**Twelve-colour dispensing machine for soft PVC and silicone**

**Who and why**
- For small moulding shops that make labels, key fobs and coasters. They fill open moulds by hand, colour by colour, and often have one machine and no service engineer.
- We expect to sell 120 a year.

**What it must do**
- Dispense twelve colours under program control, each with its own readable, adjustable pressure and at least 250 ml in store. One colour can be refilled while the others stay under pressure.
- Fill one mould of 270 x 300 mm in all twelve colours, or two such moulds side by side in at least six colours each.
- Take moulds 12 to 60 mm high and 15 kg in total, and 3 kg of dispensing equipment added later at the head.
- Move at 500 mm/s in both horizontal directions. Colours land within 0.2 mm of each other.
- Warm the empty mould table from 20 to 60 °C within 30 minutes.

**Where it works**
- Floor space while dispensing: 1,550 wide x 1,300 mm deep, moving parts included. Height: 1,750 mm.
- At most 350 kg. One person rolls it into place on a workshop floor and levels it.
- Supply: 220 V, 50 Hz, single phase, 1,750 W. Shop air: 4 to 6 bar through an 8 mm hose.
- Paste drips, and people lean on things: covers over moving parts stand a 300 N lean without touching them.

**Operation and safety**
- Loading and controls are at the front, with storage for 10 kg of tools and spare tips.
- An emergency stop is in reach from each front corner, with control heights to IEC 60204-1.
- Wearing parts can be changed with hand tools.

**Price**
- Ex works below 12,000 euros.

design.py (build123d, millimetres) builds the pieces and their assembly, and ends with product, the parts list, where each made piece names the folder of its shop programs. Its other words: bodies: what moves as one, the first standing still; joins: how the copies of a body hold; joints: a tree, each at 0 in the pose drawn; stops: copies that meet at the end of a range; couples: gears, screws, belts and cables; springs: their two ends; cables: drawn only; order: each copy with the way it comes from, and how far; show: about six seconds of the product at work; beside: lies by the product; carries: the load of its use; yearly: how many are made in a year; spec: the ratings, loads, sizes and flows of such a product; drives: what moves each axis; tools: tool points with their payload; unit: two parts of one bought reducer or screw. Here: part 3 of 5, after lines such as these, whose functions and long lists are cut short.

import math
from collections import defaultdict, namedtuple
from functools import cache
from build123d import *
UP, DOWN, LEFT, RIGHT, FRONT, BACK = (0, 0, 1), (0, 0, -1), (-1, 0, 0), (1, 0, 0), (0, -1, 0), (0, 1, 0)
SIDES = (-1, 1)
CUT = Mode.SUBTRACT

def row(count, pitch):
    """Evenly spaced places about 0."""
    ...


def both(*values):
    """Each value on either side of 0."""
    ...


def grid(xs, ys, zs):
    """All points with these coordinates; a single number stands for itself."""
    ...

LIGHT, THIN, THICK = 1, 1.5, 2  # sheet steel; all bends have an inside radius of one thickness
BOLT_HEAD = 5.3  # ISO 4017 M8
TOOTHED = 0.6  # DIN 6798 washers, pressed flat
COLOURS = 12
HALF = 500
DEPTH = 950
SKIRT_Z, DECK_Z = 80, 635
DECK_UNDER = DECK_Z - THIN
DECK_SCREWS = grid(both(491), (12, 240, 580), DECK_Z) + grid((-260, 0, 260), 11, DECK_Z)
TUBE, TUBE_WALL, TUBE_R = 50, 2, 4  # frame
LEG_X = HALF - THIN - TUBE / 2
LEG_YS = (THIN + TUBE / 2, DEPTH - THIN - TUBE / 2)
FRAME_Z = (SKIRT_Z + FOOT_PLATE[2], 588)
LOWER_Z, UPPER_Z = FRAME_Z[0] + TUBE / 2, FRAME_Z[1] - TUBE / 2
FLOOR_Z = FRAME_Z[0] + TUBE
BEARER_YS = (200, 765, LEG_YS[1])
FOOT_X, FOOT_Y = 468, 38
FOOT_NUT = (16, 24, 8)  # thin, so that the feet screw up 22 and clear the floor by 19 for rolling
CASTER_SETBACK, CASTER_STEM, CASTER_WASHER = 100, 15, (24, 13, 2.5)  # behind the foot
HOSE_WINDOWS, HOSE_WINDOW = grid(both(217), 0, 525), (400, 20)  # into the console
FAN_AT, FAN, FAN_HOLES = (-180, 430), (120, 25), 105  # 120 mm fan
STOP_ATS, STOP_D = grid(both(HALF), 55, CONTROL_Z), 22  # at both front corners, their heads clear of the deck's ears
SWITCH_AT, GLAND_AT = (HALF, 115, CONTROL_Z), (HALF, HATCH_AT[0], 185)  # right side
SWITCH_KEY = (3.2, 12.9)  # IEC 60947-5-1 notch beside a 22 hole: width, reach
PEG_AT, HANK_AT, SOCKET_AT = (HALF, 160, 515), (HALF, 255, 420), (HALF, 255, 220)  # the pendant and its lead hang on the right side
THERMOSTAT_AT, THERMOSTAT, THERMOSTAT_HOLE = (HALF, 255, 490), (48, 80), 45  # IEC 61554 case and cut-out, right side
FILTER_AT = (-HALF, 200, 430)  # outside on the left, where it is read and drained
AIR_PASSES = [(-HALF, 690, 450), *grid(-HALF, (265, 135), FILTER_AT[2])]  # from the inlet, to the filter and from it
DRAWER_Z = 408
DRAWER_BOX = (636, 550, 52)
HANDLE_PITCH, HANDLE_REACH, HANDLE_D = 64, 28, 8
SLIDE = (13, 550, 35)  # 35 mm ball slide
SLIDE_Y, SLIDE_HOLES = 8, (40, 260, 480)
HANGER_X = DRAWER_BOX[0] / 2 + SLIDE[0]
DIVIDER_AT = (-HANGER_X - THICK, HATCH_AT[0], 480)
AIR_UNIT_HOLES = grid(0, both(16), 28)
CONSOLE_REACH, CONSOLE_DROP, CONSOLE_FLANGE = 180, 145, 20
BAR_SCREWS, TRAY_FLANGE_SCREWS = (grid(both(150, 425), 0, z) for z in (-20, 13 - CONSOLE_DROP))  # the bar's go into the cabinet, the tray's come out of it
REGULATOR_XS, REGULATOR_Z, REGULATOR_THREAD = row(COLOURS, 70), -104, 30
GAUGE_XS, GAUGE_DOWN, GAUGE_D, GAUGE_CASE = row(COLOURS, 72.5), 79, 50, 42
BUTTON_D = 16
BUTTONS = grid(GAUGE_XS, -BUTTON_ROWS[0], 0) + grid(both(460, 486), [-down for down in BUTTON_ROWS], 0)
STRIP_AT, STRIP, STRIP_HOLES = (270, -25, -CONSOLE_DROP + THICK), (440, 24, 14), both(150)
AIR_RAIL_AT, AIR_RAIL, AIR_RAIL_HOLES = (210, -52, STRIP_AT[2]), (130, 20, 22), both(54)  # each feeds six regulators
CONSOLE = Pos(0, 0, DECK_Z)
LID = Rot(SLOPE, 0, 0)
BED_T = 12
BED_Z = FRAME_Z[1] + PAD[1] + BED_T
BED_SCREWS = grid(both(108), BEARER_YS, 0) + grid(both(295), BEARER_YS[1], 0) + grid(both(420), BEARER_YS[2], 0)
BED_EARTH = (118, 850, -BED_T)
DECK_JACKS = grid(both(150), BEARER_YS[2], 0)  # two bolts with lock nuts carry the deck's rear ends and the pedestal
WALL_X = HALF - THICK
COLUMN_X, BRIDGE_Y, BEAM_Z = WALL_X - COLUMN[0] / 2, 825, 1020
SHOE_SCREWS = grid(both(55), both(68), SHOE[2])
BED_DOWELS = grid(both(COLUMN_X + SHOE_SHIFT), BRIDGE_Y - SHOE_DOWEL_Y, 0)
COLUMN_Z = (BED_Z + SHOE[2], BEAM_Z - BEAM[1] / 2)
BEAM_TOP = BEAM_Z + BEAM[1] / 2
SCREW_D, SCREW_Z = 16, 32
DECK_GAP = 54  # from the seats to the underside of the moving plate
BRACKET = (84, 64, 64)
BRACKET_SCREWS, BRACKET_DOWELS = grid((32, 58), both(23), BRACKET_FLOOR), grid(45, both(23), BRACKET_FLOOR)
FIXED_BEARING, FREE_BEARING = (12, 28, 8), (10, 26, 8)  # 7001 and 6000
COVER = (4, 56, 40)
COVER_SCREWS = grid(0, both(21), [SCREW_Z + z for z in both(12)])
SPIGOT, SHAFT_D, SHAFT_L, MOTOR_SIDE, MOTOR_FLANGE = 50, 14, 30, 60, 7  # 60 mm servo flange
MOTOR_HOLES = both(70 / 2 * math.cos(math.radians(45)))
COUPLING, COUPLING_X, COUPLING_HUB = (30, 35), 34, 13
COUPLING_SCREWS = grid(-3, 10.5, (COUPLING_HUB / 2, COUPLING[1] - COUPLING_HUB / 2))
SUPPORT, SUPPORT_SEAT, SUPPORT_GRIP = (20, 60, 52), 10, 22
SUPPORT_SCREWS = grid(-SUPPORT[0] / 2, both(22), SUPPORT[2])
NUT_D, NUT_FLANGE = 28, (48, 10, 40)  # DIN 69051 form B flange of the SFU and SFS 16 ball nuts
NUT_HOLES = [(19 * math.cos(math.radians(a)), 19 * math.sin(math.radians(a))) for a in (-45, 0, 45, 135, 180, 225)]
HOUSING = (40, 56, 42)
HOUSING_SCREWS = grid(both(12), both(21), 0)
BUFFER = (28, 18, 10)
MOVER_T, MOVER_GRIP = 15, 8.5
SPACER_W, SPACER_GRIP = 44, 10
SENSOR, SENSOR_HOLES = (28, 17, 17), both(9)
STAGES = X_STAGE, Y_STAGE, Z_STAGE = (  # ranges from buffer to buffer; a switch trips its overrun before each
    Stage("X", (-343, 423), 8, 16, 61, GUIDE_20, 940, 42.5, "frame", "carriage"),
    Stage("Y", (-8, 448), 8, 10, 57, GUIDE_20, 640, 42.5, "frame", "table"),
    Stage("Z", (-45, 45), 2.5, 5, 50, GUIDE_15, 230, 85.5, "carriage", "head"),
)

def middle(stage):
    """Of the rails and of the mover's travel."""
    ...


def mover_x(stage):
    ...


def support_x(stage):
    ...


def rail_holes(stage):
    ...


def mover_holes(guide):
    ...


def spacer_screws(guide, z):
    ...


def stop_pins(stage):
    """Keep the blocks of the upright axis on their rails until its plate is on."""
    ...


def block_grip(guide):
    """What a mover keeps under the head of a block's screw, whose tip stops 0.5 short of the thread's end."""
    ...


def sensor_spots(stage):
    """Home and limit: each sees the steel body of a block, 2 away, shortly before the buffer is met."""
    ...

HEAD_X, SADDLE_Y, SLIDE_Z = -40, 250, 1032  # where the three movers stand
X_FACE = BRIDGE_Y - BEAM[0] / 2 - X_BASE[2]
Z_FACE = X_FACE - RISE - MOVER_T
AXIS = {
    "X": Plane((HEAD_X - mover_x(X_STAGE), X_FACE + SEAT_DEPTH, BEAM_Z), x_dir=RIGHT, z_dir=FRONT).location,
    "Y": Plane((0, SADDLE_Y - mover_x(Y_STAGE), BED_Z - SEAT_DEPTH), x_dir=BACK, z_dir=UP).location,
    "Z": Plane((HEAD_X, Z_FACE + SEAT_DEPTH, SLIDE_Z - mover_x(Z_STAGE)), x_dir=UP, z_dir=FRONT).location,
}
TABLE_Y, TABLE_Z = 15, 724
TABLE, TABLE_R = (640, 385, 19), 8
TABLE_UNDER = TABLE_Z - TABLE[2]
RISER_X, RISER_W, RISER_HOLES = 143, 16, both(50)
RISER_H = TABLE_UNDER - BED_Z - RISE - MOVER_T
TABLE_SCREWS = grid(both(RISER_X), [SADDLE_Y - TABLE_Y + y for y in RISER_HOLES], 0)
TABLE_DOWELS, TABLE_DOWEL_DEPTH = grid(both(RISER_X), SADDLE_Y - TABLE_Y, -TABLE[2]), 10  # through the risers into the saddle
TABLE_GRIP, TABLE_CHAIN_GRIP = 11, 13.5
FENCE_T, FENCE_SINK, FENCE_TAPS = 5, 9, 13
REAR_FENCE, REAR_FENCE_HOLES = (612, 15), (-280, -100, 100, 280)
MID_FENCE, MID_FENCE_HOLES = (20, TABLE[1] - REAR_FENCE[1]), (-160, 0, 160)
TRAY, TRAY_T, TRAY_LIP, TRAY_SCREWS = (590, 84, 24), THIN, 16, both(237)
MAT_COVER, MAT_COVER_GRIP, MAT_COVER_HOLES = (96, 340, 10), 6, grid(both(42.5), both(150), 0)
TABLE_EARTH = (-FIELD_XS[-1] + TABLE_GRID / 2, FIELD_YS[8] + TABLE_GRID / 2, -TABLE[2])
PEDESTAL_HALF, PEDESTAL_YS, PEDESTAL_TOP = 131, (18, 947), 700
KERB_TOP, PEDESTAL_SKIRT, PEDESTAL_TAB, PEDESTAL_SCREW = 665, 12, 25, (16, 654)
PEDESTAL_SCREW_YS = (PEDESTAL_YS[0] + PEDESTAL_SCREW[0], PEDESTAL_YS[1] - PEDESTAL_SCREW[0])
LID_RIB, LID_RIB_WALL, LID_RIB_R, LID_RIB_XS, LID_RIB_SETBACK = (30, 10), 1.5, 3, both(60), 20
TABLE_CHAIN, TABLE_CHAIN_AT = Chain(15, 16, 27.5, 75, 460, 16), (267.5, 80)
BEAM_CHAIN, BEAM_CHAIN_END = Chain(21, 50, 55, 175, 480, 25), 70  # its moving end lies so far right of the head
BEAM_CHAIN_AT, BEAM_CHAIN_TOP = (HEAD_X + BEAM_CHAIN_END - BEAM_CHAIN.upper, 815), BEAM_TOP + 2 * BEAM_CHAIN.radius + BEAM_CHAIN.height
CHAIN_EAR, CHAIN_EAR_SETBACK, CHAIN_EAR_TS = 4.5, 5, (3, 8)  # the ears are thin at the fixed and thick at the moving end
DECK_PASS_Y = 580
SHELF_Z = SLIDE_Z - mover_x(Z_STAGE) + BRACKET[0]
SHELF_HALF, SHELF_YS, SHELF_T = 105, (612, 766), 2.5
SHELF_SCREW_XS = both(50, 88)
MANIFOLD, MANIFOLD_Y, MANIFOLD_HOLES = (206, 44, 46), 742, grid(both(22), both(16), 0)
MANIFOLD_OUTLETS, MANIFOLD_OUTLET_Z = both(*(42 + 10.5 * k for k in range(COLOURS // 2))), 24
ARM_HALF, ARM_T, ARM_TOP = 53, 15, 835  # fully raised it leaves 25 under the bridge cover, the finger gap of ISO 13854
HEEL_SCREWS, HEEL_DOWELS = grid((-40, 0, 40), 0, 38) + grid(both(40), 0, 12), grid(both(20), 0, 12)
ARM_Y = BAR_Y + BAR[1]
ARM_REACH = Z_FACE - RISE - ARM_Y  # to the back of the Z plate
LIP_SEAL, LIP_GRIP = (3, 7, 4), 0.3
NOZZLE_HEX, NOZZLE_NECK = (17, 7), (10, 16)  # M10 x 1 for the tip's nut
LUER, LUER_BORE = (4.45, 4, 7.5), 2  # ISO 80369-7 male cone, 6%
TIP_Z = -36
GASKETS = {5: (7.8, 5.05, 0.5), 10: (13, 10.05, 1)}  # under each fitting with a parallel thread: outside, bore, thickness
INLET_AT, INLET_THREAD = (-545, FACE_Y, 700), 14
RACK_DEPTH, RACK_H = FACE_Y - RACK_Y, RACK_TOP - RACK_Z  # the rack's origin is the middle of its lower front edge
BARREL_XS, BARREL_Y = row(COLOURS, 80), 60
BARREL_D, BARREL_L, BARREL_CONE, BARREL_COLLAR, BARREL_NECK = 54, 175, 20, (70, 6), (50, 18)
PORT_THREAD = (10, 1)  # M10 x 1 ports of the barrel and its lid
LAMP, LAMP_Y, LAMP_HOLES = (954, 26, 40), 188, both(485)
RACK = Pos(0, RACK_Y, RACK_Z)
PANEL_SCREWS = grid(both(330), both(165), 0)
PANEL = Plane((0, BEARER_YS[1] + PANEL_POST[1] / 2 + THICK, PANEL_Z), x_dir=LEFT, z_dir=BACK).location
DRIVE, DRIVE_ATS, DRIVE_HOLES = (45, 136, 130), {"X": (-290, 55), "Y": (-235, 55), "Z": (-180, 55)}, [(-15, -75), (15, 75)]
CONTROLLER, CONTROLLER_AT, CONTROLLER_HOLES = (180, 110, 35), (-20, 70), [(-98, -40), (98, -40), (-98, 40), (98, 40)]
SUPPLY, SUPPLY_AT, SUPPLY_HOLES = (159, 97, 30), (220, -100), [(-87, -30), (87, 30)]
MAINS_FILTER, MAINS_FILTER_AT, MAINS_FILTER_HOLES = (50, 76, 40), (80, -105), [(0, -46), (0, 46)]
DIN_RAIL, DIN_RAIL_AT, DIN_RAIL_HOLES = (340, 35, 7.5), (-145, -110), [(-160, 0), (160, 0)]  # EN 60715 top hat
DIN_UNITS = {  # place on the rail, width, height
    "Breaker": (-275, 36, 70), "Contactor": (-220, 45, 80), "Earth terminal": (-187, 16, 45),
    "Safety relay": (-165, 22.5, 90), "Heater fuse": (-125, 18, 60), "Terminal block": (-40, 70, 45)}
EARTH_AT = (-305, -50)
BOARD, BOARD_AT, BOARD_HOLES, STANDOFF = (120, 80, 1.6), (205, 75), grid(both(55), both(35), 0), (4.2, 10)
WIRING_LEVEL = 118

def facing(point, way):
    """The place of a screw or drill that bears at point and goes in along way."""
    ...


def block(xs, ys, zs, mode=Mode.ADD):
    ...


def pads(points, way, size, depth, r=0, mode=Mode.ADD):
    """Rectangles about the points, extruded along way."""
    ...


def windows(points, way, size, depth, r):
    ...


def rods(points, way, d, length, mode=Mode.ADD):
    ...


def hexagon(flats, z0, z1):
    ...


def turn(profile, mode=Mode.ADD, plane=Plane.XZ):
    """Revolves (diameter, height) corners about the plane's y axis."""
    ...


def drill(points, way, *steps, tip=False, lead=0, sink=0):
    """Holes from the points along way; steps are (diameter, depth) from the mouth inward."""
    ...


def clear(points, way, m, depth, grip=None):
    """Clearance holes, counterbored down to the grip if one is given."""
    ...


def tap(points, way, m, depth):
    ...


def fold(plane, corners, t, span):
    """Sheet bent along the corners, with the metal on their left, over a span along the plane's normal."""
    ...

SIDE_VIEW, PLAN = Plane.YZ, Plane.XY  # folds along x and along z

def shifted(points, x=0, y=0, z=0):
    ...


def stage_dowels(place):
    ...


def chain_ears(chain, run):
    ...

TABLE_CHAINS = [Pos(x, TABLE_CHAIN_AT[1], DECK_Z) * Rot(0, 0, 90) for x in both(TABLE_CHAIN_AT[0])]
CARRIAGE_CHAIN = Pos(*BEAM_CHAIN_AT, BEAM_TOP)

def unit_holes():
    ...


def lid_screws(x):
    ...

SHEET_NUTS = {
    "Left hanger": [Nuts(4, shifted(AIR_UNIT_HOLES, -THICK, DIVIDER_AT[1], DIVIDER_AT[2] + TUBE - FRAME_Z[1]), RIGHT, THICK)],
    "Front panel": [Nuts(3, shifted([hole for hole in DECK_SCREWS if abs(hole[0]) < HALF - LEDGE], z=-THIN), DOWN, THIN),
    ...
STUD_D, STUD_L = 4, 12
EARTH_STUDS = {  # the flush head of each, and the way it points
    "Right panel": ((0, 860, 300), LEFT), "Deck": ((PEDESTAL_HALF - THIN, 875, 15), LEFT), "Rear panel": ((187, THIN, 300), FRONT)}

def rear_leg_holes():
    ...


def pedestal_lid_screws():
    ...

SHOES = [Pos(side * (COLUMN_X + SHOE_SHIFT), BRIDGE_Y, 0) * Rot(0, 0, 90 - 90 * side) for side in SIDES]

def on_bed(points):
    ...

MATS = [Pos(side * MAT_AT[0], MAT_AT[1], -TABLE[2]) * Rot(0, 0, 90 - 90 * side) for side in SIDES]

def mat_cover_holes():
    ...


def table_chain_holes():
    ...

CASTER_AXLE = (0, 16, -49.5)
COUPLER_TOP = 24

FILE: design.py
def make_lid_fitting():
    """A quick coupler: pulled off its open plug in the lid, it shuts the hose and lets the barrel's air out. Drawn coupled, as one piece"""
    with BuildPart() as fitting:
        seat = GASKETS[PORT_THREAD[0]][2]
        hexagon(12, seat, 6)
        turn([(0, -7), (PORT_THREAD[0], -7), (PORT_THREAD[0], seat), (7, seat), (7, 8), (12, 8), (12, 16), (9.5, 16), (9.5, COUPLER_TOP), (0, COUPLER_TOP)])
        drill([(0, 0, COUPLER_TOP)], DOWN, (6, 8), (3, COUPLER_TOP + 7))
    return fitting.part


COCK_BODY = 34


def make_cock():
    with BuildPart() as cock:
        hexagon(14, -COCK_BODY, -4)
        d, _, seat = GASKETS[PORT_THREAD[0]]
        turn([(0, -4), (d, -4), (d, -seat), (PORT_THREAD[0], -seat), (PORT_THREAD[0], 6), (0, 6)])
        drill([(0, 0, -COCK_BODY)], UP, (PORT_THREAD[0], 8), (5, COCK_BODY + 6))
    return cock.part


def make_cock_handle():
    with BuildPart() as handle:
        rods([(0, -7, -13)], FRONT, 13, 5)
        pads([(0, -10, -19)], FRONT, (7, 24), 6, 3)
    return handle.part


def make_elbow(thread, stud, d, reach, rise, hose):
    """A push-in elbow whose gasket lies on z = 0; its branch points along y."""
    with BuildPart() as elbow:
        seat = GASKETS[thread][2]
        turn([(0, -stud), (thread, -stud), (thread, seat), (d - 1, seat), (d - 1, reach + d / 2 - 1.5), (d - 3, reach + d / 2 + 0.5), (0, reach + d / 2 + 0.5)])
        rods([(0, 0, reach)], BACK, d, rise - 3)
        rods([(0, 0, reach)], BACK, d - 2, rise)
        drill([(0, 0, -stud)], UP, (thread / 2, stud + reach + 0.5))
        drill([(0, rise, reach)], FRONT, (hose, rise - 5), (thread / 2 - 0.3, rise))
    return elbow.part


def make_lip_seal():
    with BuildPart() as seal:
        bore, d, height = LIP_SEAL
        turn([(bore + 0.1, 0), (d, 0), (d + LIP_GRIP, height / 2), (d + LIP_GRIP, height), (d - 1.2, height), (d - 1.2, 1.4), (bore + 1.2, 1.4), (bore + 1.2, height),
              (bore - LIP_GRIP, height)])
    return seal.part


TIP_FLANGE_ZS, TIP_NUT_TOP = (-NOZZLE_NECK[1] - 1, -NOZZLE_NECK[1] - 2.5), -NOZZLE_HEX[1] - 2.5


def make_tip_nut():
    """Draws the tip's flange up its cone, and holds it against the paste's pressure."""
    with BuildPart() as nut:
        thread, flange = NOZZLE_NECK[0], TIP_FLANGE_ZS[1]
        turn([(thread, TIP_NUT_TOP), (13, TIP_NUT_TOP), (13, flange), (10, flange - 1.5), (6.8, flange - 1.5), (6.8, flange), (thread, flange)])
    return nut.part


def make_tip():
    with BuildPart() as tip:
        (top, flange), (wide, narrow, length) = TIP_FLANGE_ZS, LUER
        mouth, end = wide - (wide - narrow) / length, -NOZZLE_NECK[1] - length
        turn([(mouth, top), (8, top), (8, flange), (6.5, flange), (6, end), (1.6, TIP_Z), (0.8, TIP_Z), (narrow, end)])
    return tip.part


def make_gauge():
    with BuildPart() as gauge:
        turn([(0, -42), (9, -42), (9, -34), (14, -34), (14, -26), (GAUGE_CASE, -26), (GAUGE_CASE, 0), (GAUGE_D, 0), (GAUGE_D, 4), (GAUGE_D - 4, 6),
              (GAUGE_CASE, 6), (GAUGE_CASE, 2), (2, 2), (2, 4), (0, 4)])
    return gauge.part


def make_gauge_dial():
    with BuildPart() as dial:
        turn([(3, 2), (GAUGE_CASE, 2), (GAUGE_CASE, 3), (3, 3)])
        with Locations((0, 0, 3)), PolarLocations(GAUGE_CASE / 2 - 4, 11, start_angle=-45, angular_range=270, endpoint=True):
            Box(4, 0.8, 0.8, mode=CUT)
    return dial.part


def make_gauge_glass():
    with BuildPart() as glass:
        rods([(0, 0, 5)], UP, GAUGE_CASE, 1)
    return glass.part


def make_gauge_pointer():
    with BuildPart() as pointer:
        with BuildSketch(Plane.XY.offset(3)):
            Circle(2.5)
            Polygon((-7, -1.2), (17, -0.4), (17, 0.4), (-7, 1.2), align=None)
            Circle(1, mode=CUT)
        extrude(amount=1)
    return pointer.part


BONNET = 8  # screwed into the regulator's body
REGULATOR_PORTS = {"in": (10, -8, -60), "out": (-10, -8, -60), "gauge": (0, 9, -60)}


def make_regulator():
    with BuildPart() as regulator:
        pads([(0, 0, -THICK)], DOWN, (40, 40), 50, 5)
        rods(REGULATOR_PORTS.values(), UP, 11, 10)
        drill([(0, 0, -THICK)], DOWN, (REGULATOR_THREAD, BONNET + 2))
    return regulator.part


def make_regulator_knob():
    with BuildPart() as knob:
        turn([(0, -THICK - BONNET), (REGULATOR_THREAD, -THICK - BONNET), (REGULATOR_THREAD, 12), (24, 16), (24, 21), (29, 21), (28, 48), (24, 50), (0, 50)])
        with Locations((0, 0, 38)), PolarLocations(14.5, 12):
            Box(2.5, 2.5, 26, mode=CUT)
    return knob.part


AIR_RAIL_ENDS = grid(both(AIR_RAIL[0] / 2 + 8), 0, AIR_RAIL[2] / 2)
AIR_RAIL_OUTLETS = grid(row(COLOURS // 2, 18), -AIR_RAIL[1] / 2 - 6, AIR_RAIL[2] / 2)


def make_air_rail():
    with BuildPart() as rail:
        pads([(0, 0, 0)], UP, AIR_RAIL[:2], AIR_RAIL[2])
        rods(AIR_RAIL_ENDS[:1], RIGHT, 14, 2 * AIR_RAIL_ENDS[1][0])
        rods(AIR_RAIL_OUTLETS, BACK, 11, 8)
        tap(grid(AIR_RAIL_HOLES, 0, 0), UP, 4, 9)
    return rail.part


FILTER_PORTS, DIVIDER_PORTS = {"in": (-25, 32, 0), "out": (-25, -32, 0)}, {"in": (-15, -36, 0), "head": (-15, 36, 0), "console": (-15, 0, -24)}


def air_unit_bracket():
    pads([(0, 0, 14)], LEFT, (46, 42), 2, 3)
    clear(AIR_UNIT_HOLES, LEFT, 4, 2)


def make_air_filter():
    with BuildPart() as unit:
        air_unit_bracket()
        block((-45, -2), both(20), both(18))
        rods([FILTER_PORTS["in"]], FRONT, 15, 64)
        rods([(-25, 0, 0)], UP, 20, 22)
        rods([(-25, 0, 36)], UP, 28, 26)
        rods([(-25, 0, 0)], UP, 16, 40)
        rods([(-25, 0, 0)], DOWN, 34, 85)
        rods([(-25, 0, 0)], DOWN, 10, 98)
        rods([(-45, 0, 0)], LEFT, 34, 18)
    return unit.part


def make_air_divider():
    with BuildPart() as unit:
        air_unit_bracket()
        block((-28, -2), both(26), both(13))
        rods([DIVIDER_PORTS["in"]], BACK, 14, 72)
        rods([DIVIDER_PORTS["console"]], UP, 14, 24)
        rods([(-15, 0, 0)], UP, 13, 42)
    return unit.part


def make_inlet_cock():
    with BuildPart() as cock:
        hexagon(19, 0, 24)
        turn([(0, -20), (INLET_THREAD - 2, -20), (INLET_THREAD - 2, -12), (INLET_THREAD, -12), (INLET_THREAD, 0), (15, 24), (15, 38), (0, 38)])
        drill([(0, 0, 38)], DOWN, (8, 58))
    return cock.part


def make_inlet_lever():
    with BuildPart() as lever:
        rods([(0, 9.5, 13)], BACK, 14, 6)
        pads([(-4, 14, 13)], BACK, (32, 9), 9, 3)
    return lever.part


MANIFOLD_PORTS = {"air": (6, 12, MANIFOLD[2]), "plug": (-5, -10, MANIFOLD[2])}


def make_manifold():
    with BuildPart() as manifold:
        length, width, height = MANIFOLD
        pads([(0, 0, 0)], UP, (length, width), 12)
        pads([(0, 0, 0)], UP, (28, width), height)
        pads(grid(MANIFOLD_OUTLETS, 2, 0), UP, (10, width - 4), height - 4)
        rods(grid(MANIFOLD_OUTLETS, -width / 2, MANIFOLD_OUTLET_Z), BACK, 8, 5)
        clear(MANIFOLD_HOLES, UP, 4, 12)
    return manifold.part


# ================================================================ Bought: electrics
BUTTON_L = 26


def make_button():
    with BuildPart() as button:
        turn([(0, -BUTTON_L), (11, -BUTTON_L), (11, -18), (BUTTON_D, -18), (BUTTON_D, 0), (18, 0), (18, 1), (15, 2.5), (12.5, 2.5), (12.5, 1), (11.5, 1), (11.5, 3.5), (0, 4)])
    return button.part


STRIP_PLUG = (STRIP[0] / 2 - 12, STRIP[1] / 2, 29)


def make_button_strip():
    with BuildPart() as strip:
        pads([(0, 0, 0)], UP, STRIP[:2], STRIP[2], 2)
        pads(grid(both(STRIP_PLUG[0]), 0, 0), UP, (16, STRIP[1]), STRIP_PLUG[2] + 6, 2)
        tap(grid(STRIP_HOLES, 0, 0), UP, 4, 9)
    return strip.part


def make_stop_button():
    with BuildPart() as button:
        turn([(0, -14), (STOP_D, -14), (STOP_D, 0), (29, 0), (29, 8), (20, 8), (20, 15), (38, 15), (38, 21), (28, 26), (0, 27)])
    return button.part


def make_main_switch():
    with BuildPart() as switch:
        rods([(0, 0, 0)], DOWN, STOP_D, 14)
        block(both(SWITCH_KEY[0] / 2 - 0.1), (0, 0.3 - SWITCH_KEY[1]), (0.2 - THIN, 0))
        pads([(0, 0, 0)], UP, (48, 48), 6, 4)
        rods([(0, 0, 0)], UP, 34, 9)
        pads([(0, 0, 0)], UP, (10, 42), 21, 3)
    return switch.part


CONTACT_BLOCK = (40, 34, 42)


def make_contact_block():
    with BuildPart() as contacts:
        pads([(0, 0, 0)], DOWN, CONTACT_BLOCK[:2], CONTACT_BLOCK[2], 3)
        drill([(0, 0, 0)], DOWN, (STOP_D, 15))
    return contacts.part


def make_heater_controller():
    with BuildPart() as unit:
        bezel, depth = THERMOSTAT
        pads([(0, 0, 0)], DOWN, (THERMOSTAT_HOLE - 0.4, THERMOSTAT_HOLE - 0.4), depth)
        pads([(0, 0, 0)], UP, (bezel, bezel), 6, 2)
        windows([(0, 7, 6)], DOWN, (38, 24), 0.5, 1)
        pads(grid(row(4, 10), -15, 6), UP, (7, 6), 1, 1)
    return unit.part


def make_heater_clip():
    with BuildPart() as clip:
        pads([(0, 0, 0)], UP, (THERMOSTAT[0] + 4, THERMOSTAT[0] + 4), 12, 2)
        windows([(0, 0, 0)], UP, (THERMOSTAT_HOLE - 0.4, THERMOSTAT_HOLE - 0.4), 12, 0)
    return clip.part


def make_gland():
    with BuildPart() as gland:
        hexagon(24, 0, 5)
        hexagon(24, 8, 20)
        turn([(0, -10), (20, -10), (20, 20), (22, 20), (15, 27), (0, 27)])
        drill([(0, 0, 27)], DOWN, (9, 37))
    return gland.part


def make_mains_plug():
    with BuildPart() as plug:
        pads([(0, 0, 18)], BACK, (38, 36), 28, 10)
        rods([(0, 0, 18)], FRONT, 14, 22)
        pads([(-8, 28, 12), (8, 28, 12), (0, 28, 26)], BACK, (1.6, 6.4), 18)
    return plug.part


def make_pendant_socket():
    """With the pendant's keyed plug in it"""
    with BuildPart() as socket_:
        turn([(0, -16), (12, -16), (12, -11), (BUTTON_D, -11), (BUTTON_D, 0), (19, 0), (19, 3), (15, 3), (15, 6), (18, 6), (18, 16), (14, 16), (11, 34), (0, 34)])
    return socket_.part


PENDANT, PENDANT_HEAD, PENDANT_DROP = (92, 192, 30), (106, 72), 16  # hangs by its loop, PENDANT_DROP under the peg
PENDANT_CORD = (0, -PENDANT_DROP - PENDANT[1] - 30, PENDANT[2] / 2)


def make_pendant():
    with BuildPart() as pendant:
        pads([(0, -PENDANT_DROP - PENDANT[1] / 2, 0)], UP, PENDANT[:2], PENDANT[2], 8)
        pads([(0, -PENDANT_DROP - PENDANT_HEAD[1] / 2, 0)], UP, PENDANT_HEAD, PENDANT[2], 10)
        pads([(0, -8, 8)], UP, (66, 38), 10, 10)
        windows([(0, -6, 8)], UP, (48, 20), 10, 6)
        pads([PENDANT_CORD], BACK, (34, 14), 32, 4)
    return pendant.part


def make_pendant_keys():
    with BuildPart() as keys:
        face = PENDANT[2]
        pads([(0, -PENDANT_DROP - PENDANT[1] / 2, face)], UP, (PENDANT[0] - 12, PENDANT[1] - 14), 1, 5)
        windows([(0, -PENDANT_DROP - 38, face)], UP, (66, 42), 1, 2)
        pads(grid(row(4, 18), [-PENDANT_DROP - 130 + y for y in row(7, 15)], face), UP, (13, 10), 2, 2)
    return keys.part

def make_lamp():
    with BuildPart() as lamp:
        length, d, height = LAMP
        pads([(0, 0, 0)], DOWN, (length, d - 2), 16)
        pads([(0, 0, 0)], DOWN, (2 * LAMP_HOLES[1] + 14, 16), 1.5, 3)
        rods([(-length / 2, 0, d / 2 - height)], RIGHT, d, length)
        clear(grid(LAMP_HOLES, 0, 0), DOWN, 4, 1.5)
    return lamp.part


FAN_SCREWS = grid(both(FAN_HOLES / 2), both(FAN_HOLES / 2), 0)


def make_fan():
    with BuildPart() as fan:
        side, thick = FAN
        pads([(0, 0, 0)], UP, (side, side), thick, 7)
        drill([(0, 0, 0)], UP, (side - 4, thick))
        rods([(0, 0, 2)], UP, 44, thick - 4)
        with Locations((0, 0, thick / 2)), PolarLocations(38, 7):
            Box(42, 22, 1.5, rotation=(40, 0, 0))
        drill(FAN_SCREWS, UP, (4.3, thick))
    return fan.part


def cased(size, holes, foot=2):
    """An instrument case on a base with fixing lugs."""
    pads([(0, 0, 0)], UP, size[:2], size[2], 2)
    pads([(0, 0, 0)], UP, [max(size[k], 2 * max(abs(hole[k]) for hole in holes) + 12) for k in (0, 1)], foot, 2)
    clear(shifted(holes), UP, 4, foot)


DRIVE_PLUGS = {"motor": (0, 80, 85), "encoder": (0, 80, 50), "mains": (0, -80, WIRING_LEVEL), "command": (0, -80, 70), "brake": (0, -80, 35)}


def make_servo_drive():
    with BuildPart() as drive:
        cased(DRIVE, DRIVE_HOLES)
        for x, y, z in DRIVE_PLUGS.values():
            pads([(x, y, z)], FRONT if y > 0 else BACK, (14, 20), 14, 2)
        windows(grid(-DRIVE[0] / 2, 0, [20 + 9 * k for k in range(9)]), RIGHT, (DRIVE[1] + 2, 5), 10, 0)
        windows([(0, 48, DRIVE[2])], DOWN, (32, 14), 1, 1)
    return drive.part


TERMINAL_Y, TERMINAL_H = 42, 10


def make_controller():
    with BuildPart() as controller:
        cased(CONTROLLER, CONTROLLER_HOLES)
        pads(grid(0, both(TERMINAL_Y), CONTROLLER[2]), UP, (CONTROLLER[0] - 10, 14), TERMINAL_H, 1)
    return controller.part


def make_supply():
    with BuildPart() as supply:
        cased(SUPPLY, SUPPLY_HOLES)
        windows(grid([15 + x for x in row(10, 11)], 0, SUPPLY[2]), DOWN, (5, SUPPLY[1] - 20), 2, 2)
    return supply.part


def make_mains_filter():
    with BuildPart() as unit:
        cased(MAINS_FILTER, MAINS_FILTER_HOLES)
    return unit.part


def make_din_rail():
    with BuildPart() as rail:
        length, width, height = DIN_RAIL
        fold(SIDE_VIEW, [(-width / 2, height - 1), (-13.5, height - 1), (-13.5, 0), (13.5, 0), (13.5, height - 1), (width / 2, height - 1)], 1, both(length / 2))
        clear(shifted(DIN_RAIL_HOLES), UP, 4, 1)
    return rail.part


def make_din_unit(name):
    """Snaps over the rail's lips"""
    with BuildPart() as unit:
        _, width, height = DIN_UNITS[name]
        _, lips, top = DIN_RAIL
        block(both(width / 2), both(41), (3, height))
        block(both(width / 2), both(22), (3, height + 10))
        block(both(width), both(lips / 2 - 0.5), (0, top), CUT)
        block(both(width), both(lips / 2), (top - 1, top), CUT)
        for y in (-lips / 2, -lips / 2 - 2.7):  # frees the latch
            block(both(width), (y, y + 1.2), (top - 1 if y == -lips / 2 else 0, top + 20), CUT)
    return unit.part


# ================================================================ Where each copy stands, in the order of assembly
PLACES, BODIES, JOINS = defaultdict(list), defaultdict(list), []
HERE = Location()
ALONG_X, ALONG_Y = Rot(0, 90, 0), Rot(-90, 0, 0)  # turn a piece's z axis that way


def copies(piece, places, body="frame"):
    first = len(PLACES[piece])
    PLACES[piece] += places
    names = [f"{piece}-{first + k + 1}" for k in range(len(places))]
    BODIES[body] += names
    return names


def at(points, turned=HERE, place=HERE):
    return [place * Pos(*point) * turned for point in points]


def heading(place, way):
    return tuple(round(v, 6) + 0 for v in (place * Pos(*way)).position - place.position)


def put(names, side=None, distance=0):
    return {"put": names, "from": side, "travel": distance} if side else {"put": names}


def group(name, steps, side=None, distance=0):
    """Built on the bench, then put in as one."""
    return [{"group": name, "steps": steps}, put(["@" + name], side, distance)]


def place_of(name):
    piece, _, count = name.rpartition("-")
    return PLACES[piece][int(count) - 1]


def stud_place(sheet):
    point, way = EARTH_STUDS[sheet.rpartition("-")[0]]
    return place_of(sheet) * facing(point, -Vector(way))


def with_nuts(sheet, side=None, distance=0, body="frame", flipped=False):
    """The steps that press a sheet's nuts and earth stud in, and then put it in; flipped: from its other face."""
    piece, place, steps = sheet[0].rpartition("-")[0], place_of(sheet[0]), [put(sheet)]
    for m, points, way, t in SHEET_NUTS.get(piece, ()):
        if flipped:
            points, way = shifted(points, *Vector(way) * t), tuple(-v for v in way)
        nuts = copies(f"Clinch nut M{m}", [place * facing(Vector(point) + Vector(way) * t, -Vector(way)) for point in points], body)
        join("press", nuts, sheet)
        steps.append(put(nuts, heading(place, way), 3))
    if piece in EARTH_STUDS:
        head = stud_place(sheet[0])
        stud = copies("Earth stud", [head])
        join("press", stud, sheet)
        steps += [put(stud, heading(head, DOWN), STUD_L + 2), put(copies("Earth washer M4", [head * Pos(0, 0, THIN)]), heading(head, UP), STUD_L),
                  put(copies("Nut M4", [head * Pos(0, 0, THIN + TOOTHED)]), heading(head, UP), STUD_L)]
    return group(f"{sheet[0]} with nuts", steps, side, distance)


def earth_screw(point, place, body="frame"):
    """From underneath, on a toothed washer."""
    return [put(copies("Earth washer M4", [place * facing(point, UP)], body), DOWN, 10), screws("Button screw M4x8", shifted([point], z=-TOOTHED), UP, place, body)]


def screws(piece, points, way, place=HERE, body="frame", reach=3):
    """The step that drives these screws in along way, from reach before their holes."""
    names = copies(piece, [place * facing(point, way) for point in points], body)
    return put(names, heading(place, -Vector(way)), int(piece.rpartition("x")[2]) + reach)


def join(how, firsts, seconds):
    """Pairs them off; a single copy is joined to all of the others."""
    JOINS.extend([firsts[k % len(firsts)], seconds[k % len(seconds)], how] for k in range(max(len(firsts), len(seconds))))


def sealed(piece, m, places, body="frame"):
    """Fittings that screw in against their z axis, each on its gasket."""
    out = heading(places[0], UP)
    return [put(copies(f"Gasket M{m}", places, body), out, 4), put(copies(piece, places, body), out, 9)]


def frame_steps():
    """MIG-welded tubes; the skin is stitch welded to them from inside, with a deck screwed on to locate its ledges."""
    corners = [(side, end) for side in SIDES for end in (0, 1)]
    feet = [Pos(side * FOOT_X, (FOOT_Y, DEPTH - FOOT_Y)[end], 0) * Rot(0, 0, 180 * end) for side, end in corners]
    plates = copies("Foot plate", [foot * Pos(0, 0, SKIRT_Z) for foot in feet])
    front_legs, rear_legs = (copies(name, at(grid(both(LEG_X), y, FRAME_Z[0]))) for name, y in zip(("Front leg", "Rear leg"), LEG_YS))
    low_sides, high_sides = (copies("Side rail", at(grid(both(LEG_X), LEG_YS[0] + TUBE / 2, z), ALONG_Y)) for z in (LOWER_Z, UPPER_Z))
    lows = copies("Cross rail", at(grid(TUBE / 2 - LEG_X, (LEG_YS[0], *BEARER_YS[1:]), LOWER_Z), ALONG_X))
    highs = copies("Cross rail", at(grid(TUBE / 2 - LEG_X, (LEG_YS[0], *BEARER_YS), UPPER_Z), ALONG_X))
    floor = copies("Floor", [Pos(0, DEPTH / 2, FLOOR_Z)])
    posts = copies("Panel post", at(grid(both(PANEL_SCREWS[-1][0]), BEARER_YS[1], FLOOR_Z + LIGHT)))
    pads_ = copies("Bed pad", at(shifted(BED_SCREWS, z=FRAME_Z[1])))
    hangers = [copies(name, [Pos(side * HANGER_X, 0, FRAME_Z[1] - TUBE)]) for name, side in zip(("Left hanger", "Right hanger"), SIDES)]
    front = copies("Front panel", [HERE])
    sides = [copies(name, [Pos(side * HALF, 0, 0)]) for name, side in zip(("Left panel", "Right panel"), SIDES)]
    join("weld", plates, [front_legs[0], rear_legs[0], front_legs[1], rear_legs[1]])
    for side_rails, cross_rails in ((low_sides, lows), (high_sides, highs)):
        join("weld", side_rails * 2, front_legs + rear_legs)
        join("weld", cross_rails[:1], front_legs)
        join("weld", cross_rails[-1:], rear_legs)
        for rail in cross_rails[1:-1]:
            join("weld", [rail], side_rails)
    join("weld", floor, low_sides + posts)
    join("weld", posts, highs[2:3])
    join("weld", pads_, [highs[1 + BEARER_YS.index(y)] for _, y, _ in BED_SCREWS])
    for hanger, panel, k in zip(hangers, sides, (0, 1)):
        join("weld", hanger, highs[:2])
        join("weld", panel, [front_legs[k], rear_legs[k], high_sides[k]])
    join("weld", front, front_legs)
    rivet_nuts, foot_parts = [], copies("Foot", feet) + copies("Foot pad", feet)
    nuts = copies("Foot nut", [foot * Pos(0, 0, SKIRT_Z - FOOT_NUT[2]) for foot in feet])
    swivels = [foot * Pos(0, CASTER_SETBACK, SKIRT_Z - CASTER_WASHER[2]) for foot in feet]
    washers = copies("Caster washer", swivels)
    casters = copies("Caster", swivels) + copies("Caster wheel", [place * Pos(*CASTER_AXLE) for place in swivels])  # they swivel and roll, but are drawn fixed
    for leg in rear_legs:
        rivets = copies("Rivet nut M5", [place_of(leg) * facing(hole, FRONT) for hole in rear_leg_holes()])
        join("crimp", rivets, [leg])  # they are upset behind the wall
        rivet_nuts += rivets
    return [put(front_legs[:1]), put(low_sides[:1], BACK, 60), put(rear_legs[:1], BACK, 60), put([lows[0], lows[1], lows[2]], RIGHT, 60),
            put(low_sides[1:], RIGHT, 60), put([front_legs[1], rear_legs[1]], RIGHT, 60), put(plates, DOWN, 30), put(floor, UP, 460), put(posts, UP, 60),
            put(high_sides, UP, 60), put(highs, UP, 60), put(pads_, UP, 20), *with_nuts(hangers[0], DOWN, 30), put(hangers[1], DOWN, 30),
            *with_nuts(front, FRONT, 40), *with_nuts(sides[0], LEFT, 40), *with_nuts(sides[1], RIGHT, 40), put(rivet_nuts, BACK, 15),
            put(nuts, DOWN, 20), put(foot_parts, DOWN, 60), put(washers, DOWN, 10), put(casters, DOWN, 20)]


def stage_steps(stage, plate, plate_at, dowel_steps=lambda plate: []):
    """Rails, blocks, sensors and the whole screw drive of one axis, then its moving plate with the spacers."""
    # The screws that hold the axes, the table and the valve bar together go in with medium threadlocker
    place, guide, name = AXIS[stage.name], stage.guide, stage.name
    base, mover, spindle = stage.base, stage.mover, f"{name} screw"
    out, toward, away = heading(place, UP), heading(place, RIGHT), heading(place, LEFT)
    on_axis = lambda x, turned=HERE: [place * Pos(x, 0, SCREW_Z) * turned]
    lanes, centre, support, width = both(guide.gauge), mover_x(stage), support_x(stage), FIXED_BEARING[2]
    braked = stage is Z_STAGE

    rails = copies(f"{name} rail", at(grid(middle(stage), lanes, 0), place=place), base)
    rail_screws = screws(f"Cap screw M{guide.m}x16", grid([middle(stage) + x for x in rail_holes(stage)], lanes, guide.grip), DOWN, place, base)
    blocks = [copies("Z guide block" if braked else "Guide block", at(grid(centre + x, lanes, 0), place=place), mover) for x in both(guide.spread)]
    spacers = copies("Z spacer" if braked else "Spacer", at(grid(centre, lanes, guide.block[2]), place=place), mover)
    sensors = copies("Limit sensor", at(sensor_spots(stage), place=place), base)
    sensor_screws = screws("Cap screw M3x25", [(x + hole, y, z + SENSOR[2]) for x, y, z in sensor_spots(stage) for hole in SENSOR_HOLES], DOWN, place, base)
    dowels = copies("Dowel 6x20", at(shifted(stage_dowels(HERE) + stop_pins(stage) * braked, z=-10), place=place), base)

    screw, nut = copies(f"{name} ball screw", on_axis(0), spindle), copies(f"{name} ball nut", on_axis(centre), mover)
    housing = copies("Nut housing", on_axis(centre), mover)
    nut_screws = screws("Cap screw M5x20", [(centre + HOUSING[0] / 2 + NUT_FLANGE[1], y, SCREW_Z + z) for y, z in NUT_HOLES], LEFT, place, mover)
    bracket, end = copies("Motor bracket", [place], base), copies("End support", [place * Pos(support, 0, 0)], base)
    fixed = [copies("Fixed bearing inner", on_axis(x, ALONG_X), spindle) + copies("Fixed bearing outer", on_axis(x, ALONG_X), base) for x in (width, 0)]
    free = copies("Free bearing inner", on_axis(support - SUPPORT[0], ALONG_X), spindle) + copies("Free bearing outer", on_axis(support - SUPPORT[0], ALONG_X), base)
    cover = copies("Bearing cover", on_axis(0), base)
    cover_screws = screws("Cap screw M4x12", shifted(COVER_SCREWS, -COVER[0]), RIGHT, place, base)
    buffers = copies("Buffer", on_axis(support, ALONG_X) + on_axis(-COVER[0] - BUFFER[2], ALONG_X), base)
    lock_nut, coupling = copies("Lock nut", on_axis(2 * width, ALONG_X), spindle), copies("Coupling", on_axis(COUPLING_X, ALONG_X), spindle)
    clip = copies("E-clip", on_axis(support - SUPPORT[0] - 1, ALONG_X), spindle)
    motor = copies("Brake motor" if braked else "Servo motor", [MOTORS[name]], base) + copies("Brake motor shaft" if braked else "Servo shaft", [MOTORS[name]], spindle)
    motor_screws = screws("Cap screw M5x16", grid(BRACKET[0] + MOTOR_FLANGE, MOTOR_HOLES, [SCREW_Z + z for z in MOTOR_HOLES]), LEFT, place, base)
    join("glue", buffers, end + cover)
    clamp_screws = screws("Cap screw M3x10", COUPLING_SCREWS, RIGHT, on_axis(COUPLING_X, ALONG_X)[0], spindle, 12)
    join("clamp", coupling, screw + motor[1:])
    join("snap", clip, screw)
    join("press", dowels, [{"X": "X base-1", "Y": "Bed-1", "Z": "Carriage-1"}[name]])
    DRIVEN[name] = dict(screw=screw[0], nut=nut[0], motor=motor, buffers=buffers)

    bearing_steps = [put(bracket), put(fixed[0], away, 20), put(fixed[1], away, 12), put(cover, away, 10), cover_screws, put(buffers[1:], away, 12)]
    drive_steps = [put(screw + nut), put(housing, away, centre - support + 50), nut_screws, *group(f"{name} bearing block", bearing_steps, toward, 70),
                   put(lock_nut, toward, 75), put(coupling, toward, 55),
                   *group(f"{name} end support", [put(end), put(buffers[:1], toward, 12)], away, 40), put(free, away, 15), put(clip, out, 12)]
    slid_on = [put(pair, toward, middle(stage) + stage.rail / 2 - centre - x + 50) for pair, x in zip(blocks, both(guide.spread))]
    plate = copies(plate, [plate_at], mover)
    bench = [put(plate), *dowel_steps(plate), put(spacers, heading(place, DOWN), 10), screws("Cap screw M5x20", shifted(spacer_screws(guide, DECK_GAP - SPACER_GRIP), centre), UP, place, mover)]
    return [put(rails, out, 20), rail_screws, put(dowels, out, 15), *slid_on,
            *group(f"{name} drive", drive_steps + [put(motor, toward, 35), motor_screws, clamp_screws], out, 70),
            screws("Cap screw M6x20", BRACKET_SCREWS, DOWN, place, base), screws("Cap screw M6x30", [(support + x, y, SUPPORT_GRIP) for x, y, _ in SUPPORT_SCREWS], DOWN, place, base),
            put(sensors, out, 20), sensor_screws, *group(f"{name} mover", bench, out, 45),
            screws(f"Cap screw M{guide.m}x{guide.screw}", shifted(mover_holes(guide), centre, 0, DECK_GAP + block_grip(guide)), DOWN, place, mover),
            screws("Cap screw M5x16", shifted(HOUSING_SCREWS, centre, 0, DECK_GAP + MOVER_GRIP), DOWN, place, mover)]


def dowelled(piece, points, way, place, body):
    """Gives the step that presses dowels into a plate along way; the points are their outer ends."""
    def steps(plate):
        dowels = copies(piece, [place * facing(point, -Vector(way)) for point in points], body)
        join("press", dowels, plate)
        return [put(dowels, heading(place, -Vector(way)), 15)]
    return steps


DRIVEN = {}
MOTORS = {name: place * Pos(BRACKET[0], 0, SCREW_Z) * Rot(-90 * (name == "Z"), 0, 0) for name, place in AXIS.items()}
SHELF = Pos(HEAD_X, 0, SHELF_Z)
MANIFOLD_AT = SHELF * Pos(0, MANIFOLD_Y, SHELF_T)
TABLE_AT = Pos(0, TABLE_Y, TABLE_Z)
ARM_AT = Pos(HEAD_X, ARM_Y, ARM_TOP)


def motion_steps():
    bed = Pos(0, 0, BED_Z)
    steps = [*group("bed", [put(copies("Bed", [bed])), *earth_screw(BED_EARTH, bed)], UP, 60), screws("Cap screw M8x25", BED_SCREWS, DOWN, bed)]
    table_dowels = dowelled("Dowel 6x40", shifted(TABLE_DOWELS, z=TABLE_DOWEL_DEPTH - 2), DOWN, TABLE_AT, "table")
    steps += stage_steps(Y_STAGE, "Saddle", AXIS["Y"] * Pos(mover_x(Y_STAGE), 0, DECK_GAP), table_dowels)

    beam = copies("Beam", [Pos(0, BRIDGE_Y, BEAM_Z)])
    columns = copies("Column", [Pos(side * COLUMN_X, BRIDGE_Y, COLUMN_Z[0]) * Rot(0, 0, 90 - 90 * side) for side in SIDES])
    shoes, base = copies("Column shoe", [Pos(0, 0, BED_Z) * shoe for shoe in SHOES]), copies("X base", [Pos(0, X_FACE, BEAM_Z) * Rot(90, 0, 0)])
    dowels = copies("Dowel 8x24", at(shifted(BED_DOWELS, z=BED_Z - BED_T)))
    # Foil under the shoes sets X level with the table; the shoes are drawn right on the bed
    join("weld", beam, columns + base)
    join("weld", columns, shoes)
    join("press", dowels, ["Bed-1"])
    steps += [put(dowels, UP, 20), *group("bridge", [put(beam), put(base, FRONT, 20), put(columns, DOWN, 20), put(shoes, DOWN, 20)], UP, 60),
              *(screws("Bolt M8x25", [(x, y, COLUMN_Z[0]) for x, y, _ in on_bed(SHOE_SCREWS) if side * (y - BRIDGE_Y) > 0], DOWN, reach=12) for side in SIDES)]
    steps += stage_steps(X_STAGE, "Carriage", Pos(HEAD_X, Z_FACE, BEAM_Z) * Rot(90, 0, 0))
    heel_dowels = dowelled("Dowel 6x20", shifted(HEEL_DOWELS, y=ARM_REACH + 10), FRONT, ARM_AT, "head")
    chain = copies("Carriage chain run", [CARRIAGE_CHAIN]) + copies("Carriage chain loop", [CARRIAGE_CHAIN], "carriage")
    steps += [*stage_steps(Z_STAGE, "Z plate", AXIS["Z"] * Pos(mover_x(Z_STAGE), 0, DECK_GAP), heel_dowels),
              put(chain, UP, 100), screws("Cap screw M3x8", shifted(chain_ears(BEAM_CHAIN, BEAM_CHAIN.lower), z=CHAIN_EAR_TS[0]), DOWN, CARRIAGE_CHAIN),
              *with_nuts(copies("Shelf", [SHELF], "carriage"), UP, 160, "carriage"),
              screws("Cap screw M4x12", grid(SHELF_SCREW_XS, Z_FACE + MOVER_T / 2, SHELF_T), DOWN, SHELF, "carriage"),
              screws("Cap screw M3x10", shifted(chain_ears(BEAM_CHAIN, BEAM_CHAIN.upper), z=BEAM_CHAIN_TOP + SHELF_T - BEAM_TOP), DOWN, CARRIAGE_CHAIN, "carriage"),
              put(copies("Solenoid manifold", [MANIFOLD_AT], "carriage"), UP, 20), screws("Cap screw M4x20", shifted(MANIFOLD_HOLES, z=12), DOWN, MANIFOLD_AT, "carriage")]
    return steps


def table_steps():
    ends = copies("Pedestal end", [Pos(0, y, DECK_Z) * Rot(0, 0, turned) for y, turned in zip(PEDESTAL_YS, (0, 180))])
    lid = Pos(0, PEDESTAL_YS[0], PEDESTAL_TOP)
    deck = with_nuts(copies("Deck", [Pos(0, 0, DECK_Z)]))
    deck[-1]["path"] = [(0, 0, 2.5), (0, -DEPTH - 10, 0)]  # lifted until its nuts clear the front ledge
    grommets = copies("Grommet", at(grid(both(TABLE_CHAIN_AT[0]), DECK_PASS_Y, DECK_Z)))
    join("snap", grommets, ["Deck-1"])
    chains = copies("Table chain run", TABLE_CHAINS) + copies("Table chain loop", TABLE_CHAINS, "table")
    table = copies("Table", [TABLE_AT], "table")
    mats = copies("Heating mat", [TABLE_AT * place for place in MATS], "table")
    join("glue", table, mats)
    sheet = copies("Pedestal lid", [lid])
    ribs = copies("Lid rib", at(grid(LID_RIB_XS, LID_RIB_SETBACK, -THIN - LID_RIB[1] / 2), ALONG_Y, lid))
    join("weld", sheet, ribs)  # stitch welded along both edges
    rear, mid = TABLE_AT * Pos(0, TABLE[1] - REAR_FENCE[1] / 2, 0), TABLE_AT * Pos(0, MID_FENCE[1] / 2, 0)
    jacks = [put(copies("Nut M8", at(shifted(DECK_JACKS, z=BED_Z))), UP, 10), screws("Bolt M8x25", shifted(DECK_JACKS, z=DECK_UNDER - BOLT_HEAD), DOWN)]
    return [*jacks, *deck, screws("Button screw M3x6", DECK_SCREWS, DOWN), put(grommets, UP, 10),
            *with_nuts(ends[:1], UP, 80), *with_nuts(ends[1:], UP, 80), *group("pedestal lid", [put(sheet), put(ribs, DOWN, 15)], UP, 20),
            screws("Button screw M3x6", pedestal_lid_screws(), DOWN, lid),
            *(screws("Button screw M3x6", grid(side * PEDESTAL_HALF, PEDESTAL_SCREW_YS, PEDESTAL_SCREW[1]), (-side, 0, 0)) for side in SIDES),
            put(chains, UP, 80), *(screws("Cap screw M3x8", shifted(chain_ears(TABLE_CHAIN, TABLE_CHAIN.lower), z=CHAIN_EAR_TS[0]), DOWN, place) for place in TABLE_CHAINS),
            put(copies("Riser", at(grid(both(RISER_X), SADDLE_Y, TABLE_UNDER - RISER_H), Rot(0, 0, 90)), "table"), UP, 40),
            *group("table", [put(table), put(mats, DOWN, 15), put(copies("Mat cover", [TABLE_AT * place for place in MATS], "table"), DOWN, 15),
                             screws("Cap screw M4x16", shifted(mat_cover_holes(), z=-MAT_COVER_GRIP), UP, TABLE_AT, "table"), *earth_screw(TABLE_EARTH, TABLE_AT, "table")], UP, 30),
            screws("Cap screw M6x45", shifted(TABLE_SCREWS, z=TABLE_GRIP - TABLE[2]), DOWN, TABLE_AT, "table"),
            screws("Cap screw M3x20", shifted(table_chain_holes(), z=TABLE_CHAIN_GRIP - TABLE[2]), DOWN, TABLE_AT, "table"),
            put(copies("Rear fence", [rear], "table"), UP, 10), screws("Countersunk screw M4x16", grid(REAR_FENCE_HOLES, 0, FENCE_T), DOWN, rear, "table"),
            put(copies("Middle fence", [mid], "table"), UP, 10), screws("Countersunk screw M4x16", grid(0, MID_FENCE_HOLES, FENCE_T), DOWN, mid, "table"),
            put(copies("Purge tray", [rear * Pos(0, REAR_FENCE[1] / 2, FENCE_T)], "table"), UP, 30),
            screws("Thumb screw M3x6", grid(TRAY_SCREWS, 0, FENCE_T + TRAY_T), DOWN, rear, "table")]


def on_panel(spot, z=0):
    return PANEL * Pos(*spot, z)


def outward(point, way):
    """The place of a panel part whose face looks along way, with its y upright."""
    return Plane(point, x_dir=Vector(UP).cross(Vector(way)), z_dir=way).location


def panel_part(piece, behind, place, t, length, reach=90):
    """A part that goes through a panel t thick from the front, and its nut, length long, from behind."""
    return [put(copies(piece, place), heading(place[0], UP), 45), put(copies(behind, [p * Pos(0, 0, -t - length) for p in place]), heading(place[0], DOWN), reach)]


STOPS = [outward(point, (side, 0, 0)) for point, side in zip(STOP_ATS, SIDES)]


def side_steps():
    """What sits in the side panels goes in while the cabinet is still open at the top."""
    # The main switch turns, and it and the stop buttons latch into their contact blocks; they are drawn fixed and screwed together
    right = lambda *points: [outward(point, RIGHT) for point in points]
    steps = [*panel_part("Stop button", "Stop contacts", STOPS[:1], THIN, 0), *panel_part("Stop button", "Stop contacts", STOPS[1:], THIN, 0),
             *panel_part("Main switch", "Switch contacts", right(SWITCH_AT), THIN, 0), *panel_part("Gland", "Gland nut", right(GLAND_AT), THIN, 5),
             *panel_part("Pendant socket", "Button nut", right(SOCKET_AT), THIN, 3), put(copies("Pendant peg", right(PEG_AT, HANK_AT)), RIGHT, 10),
             screws("Button screw M4x8", shifted([PEG_AT, HANK_AT], -THIN), RIGHT, reach=90)]
    thermostat, clip = copies("Heater controller", right(THERMOSTAT_AT)), copies("Heater clip", right(shifted([THERMOSTAT_AT], -THIN - 12)[0]))
    join("clamp", clip, thermostat)
    grommets = copies("Grommet", [outward(point, LEFT) for point in AIR_PASSES])
    join("snap", grommets, ["Left panel-1"])
    air = copies("Air filter", [Pos(*FILTER_AT)]) + copies("Air divider", [Pos(*DIVIDER_AT)])
    return [*steps, put(thermostat, RIGHT, 90), put(clip, LEFT, 85), put(grommets, LEFT, 10), put(air, LEFT, 30),
            screws("Button screw M4x8", [hole for unit_at in (FILTER_AT, DIVIDER_AT) for hole in shifted(shifted(AIR_UNIT_HOLES, -2), *unit_at)], RIGHT)]


def cabinet_steps():
    """The electrical plate."""
    plate, standoffs = copies("Electrical plate", [PANEL]), copies("Standoff", at(shifted(BOARD_HOLES, *BOARD_AT, -THICK), place=PANEL))
    join("press", standoffs, plate)
    units = copies("Servo drive", [on_panel(spot) for spot in DRIVE_ATS.values()]) + copies("Controller", [on_panel(CONTROLLER_AT)])
    units += copies("Power supply", [on_panel(SUPPLY_AT)]) + copies("Mains filter", [on_panel(MAINS_FILTER_AT)])
    rail, holes, lifted = copies("DIN rail", [on_panel(DIN_RAIL_AT)]), unit_holes(), STANDOFF[1] - THICK
    clipped = [copies(name, [on_panel((x, DIN_RAIL_AT[1]))]) for name, (x, _, _) in DIN_UNITS.items()]
    for unit in clipped:
        join("snap", unit, rail)
    earth = on_panel(EARTH_AT)
    bench = [*with_nuts(plate), put(standoffs, FRONT, 15), put(rail, BACK, 10), screws("Button screw M4x6", shifted(holes[-2:], z=1), DOWN, PANEL),
             *(put(unit, BACK, 15) for unit in clipped), put(units, BACK, 20), screws("Button screw M4x8", shifted(holes[:-2], z=2), DOWN, PANEL),
             put(copies("Valve board", [on_panel(BOARD_AT, lifted)]), BACK, 10), screws("Button screw M3x6", shifted(BOARD_HOLES, *BOARD_AT, lifted + BOARD[2]), DOWN, PANEL),
             screws("Cap screw M5x16", [(0, 0, -THICK)], UP, earth), put(copies("Earth washer M5", [earth]), BACK, 20),
             put(copies("Earth nut", [earth * Pos(0, 0, TOOTHED)]), BACK, 20)]
    return [*group("electrics", bench, BACK, 200), screws("Cap screw M6x8", PANEL_SCREWS, DOWN, PANEL)]


def drawer_steps():
    slides = [Pos(side * HANGER_X, SLIDE_Y, DRAWER_Z) * Rot(0, 90 - 90 * side, 0) for side in SIDES]
    face, box = copies("Drawer face", [Pos(0, 0, DRAWER_Z)], "drawer"), copies("Drawer box", [Pos(0, 0, DRAWER_Z)], "drawer")
    join("weld", face, box)
    bench = [put(box), put(face, FRONT, 10), put(copies("Drawer handle", [Pos(0, -THICK, DRAWER_Z)], "drawer"), FRONT, 10),
             screws("Button screw M4x8", grid(both(HANDLE_PITCH / 2), 0, DRAWER_Z), FRONT, body="drawer")]
    ys = [SLIDE_Y + y for y in SLIDE_HOLES]
    return [put(copies("Slide channel", slides) + copies("Slide runner", slides, "drawer"), FRONT, SLIDE[1] + 20),
            *(screws("Button screw M4x6", grid(side * (HANGER_X + THICK), ys, DRAWER_Z), (-side, 0, 0), reach=70) for side in SIDES), *group("drawer", bench, FRONT, DRAWER_BOX[1] + 10),
            *(screws("Button screw M4x6", grid(side * (DRAWER_BOX[0] / 2 - THIN), [y + 30 for y in ys], DRAWER_Z), (side, 0, 0), body="drawer", reach=30) for side in SIDES)]


REGULATORS = [CONSOLE * outward((x, -CONSOLE_REACH, REGULATOR_Z), FRONT) for x in REGULATOR_XS]
GAUGES, BUTTON_PLACES = at(grid(GAUGE_XS, -GAUGE_DOWN, 0), place=CONSOLE * LID), at(BUTTONS, place=CONSOLE * LID)
STRIPS = at(grid(both(STRIP_AT[0]), *STRIP_AT[1:]), place=CONSOLE)
AIR_RAILS = at(grid(both(AIR_RAIL_AT[0]), *AIR_RAIL_AT[1:]), place=CONSOLE)


def console_steps():
    """The body and the lid are each fitted out on the bench."""
    tray, bar, ends = copies("Console tray", [CONSOLE]), copies("Console bar", [CONSOLE]), copies("Console end", at(grid((-HALF, WALL_X), 0, 0), place=CONSOLE))
    lid, strips = copies("Console lid", [CONSOLE]), copies("Lid strip", at(grid((-HALF - THICK, HALF), 0, 0), place=CONSOLE * LID))
    join("weld", ends, tray)
    join("weld", ends, bar)
    join("weld", strips, lid)
    out, inward = heading(LID, UP), heading(LID, DOWN)
    cases, dials, pointers = copies("Gauge", GAUGES), copies("Gauge dial", GAUGES), copies("Gauge pointer", [gauge * Rot(0, 0, 225) for gauge in GAUGES])
    glasses = copies("Gauge glass", GAUGES)
    join("press", dials + pointers + glasses, cases)  # each gauge is bought whole, and its pointer turns
    # The regulators' knobs turn and lock, and the buttons go in; they are drawn fixed
    body = [*with_nuts(tray), *with_nuts(ends[:1], LEFT, 20), *with_nuts(ends[1:], RIGHT, 20, flipped=True), put(bar, BACK, 20),
            put(copies("Regulator", REGULATORS) + copies("Regulator knob", REGULATORS), BACK, 60), put(copies("Regulator nut", REGULATORS), FRONT, 55),
            put(copies("Button strip", STRIPS) + copies("Air rail", AIR_RAILS), UP, 25),
            *(screws("Button screw M4x10", grid(holes, 0, -THICK), UP, place) for places, holes in ((STRIPS, STRIP_HOLES), (AIR_RAILS, AIR_RAIL_HOLES)) for place in places)]
    top = [put(lid), put(strips, inward, 30),
           put(cases + dials + pointers + glasses, out, 45), put(copies("Gauge nut", [gauge * Pos(0, 0, -THICK - 5) for gauge in GAUGES]), inward, 42),
           put(copies("Button", BUTTON_PLACES), out, 30), put(copies("Button nut", [place * Pos(0, 0, -THICK - 3) for place in BUTTON_PLACES]), inward, 26)]
    trims = copies("Window trim", at(shifted(HOSE_WINDOWS, y=THIN)))
    join("snap", trims, ["Front panel-1"])
    return [put(trims, FRONT, 6), *group("console", body, FRONT, 60), screws("Button screw M4x8", shifted(BAR_SCREWS, y=-THICK), BACK, CONSOLE),
            screws("Button screw M4x8", shifted(TRAY_FLANGE_SCREWS, y=THIN), FRONT, CONSOLE, reach=65), *group("console lid", top, out, 60),
            *(screws("Button screw M4x8", lid_screws(side * (HALF + THICK)), (-side, 0, 0), CONSOLE) for side in SIDES)]


INLET = outward(INLET_AT, FRONT)
BARRELS = at(grid(BARREL_XS, BARREL_Y, RACK_H), place=RACK)
COCK_ELBOWS = [barrel * Pos(0, 0, -BARREL_L - COCK_BODY) * Rot(180, 0, 0) for barrel in BARRELS]
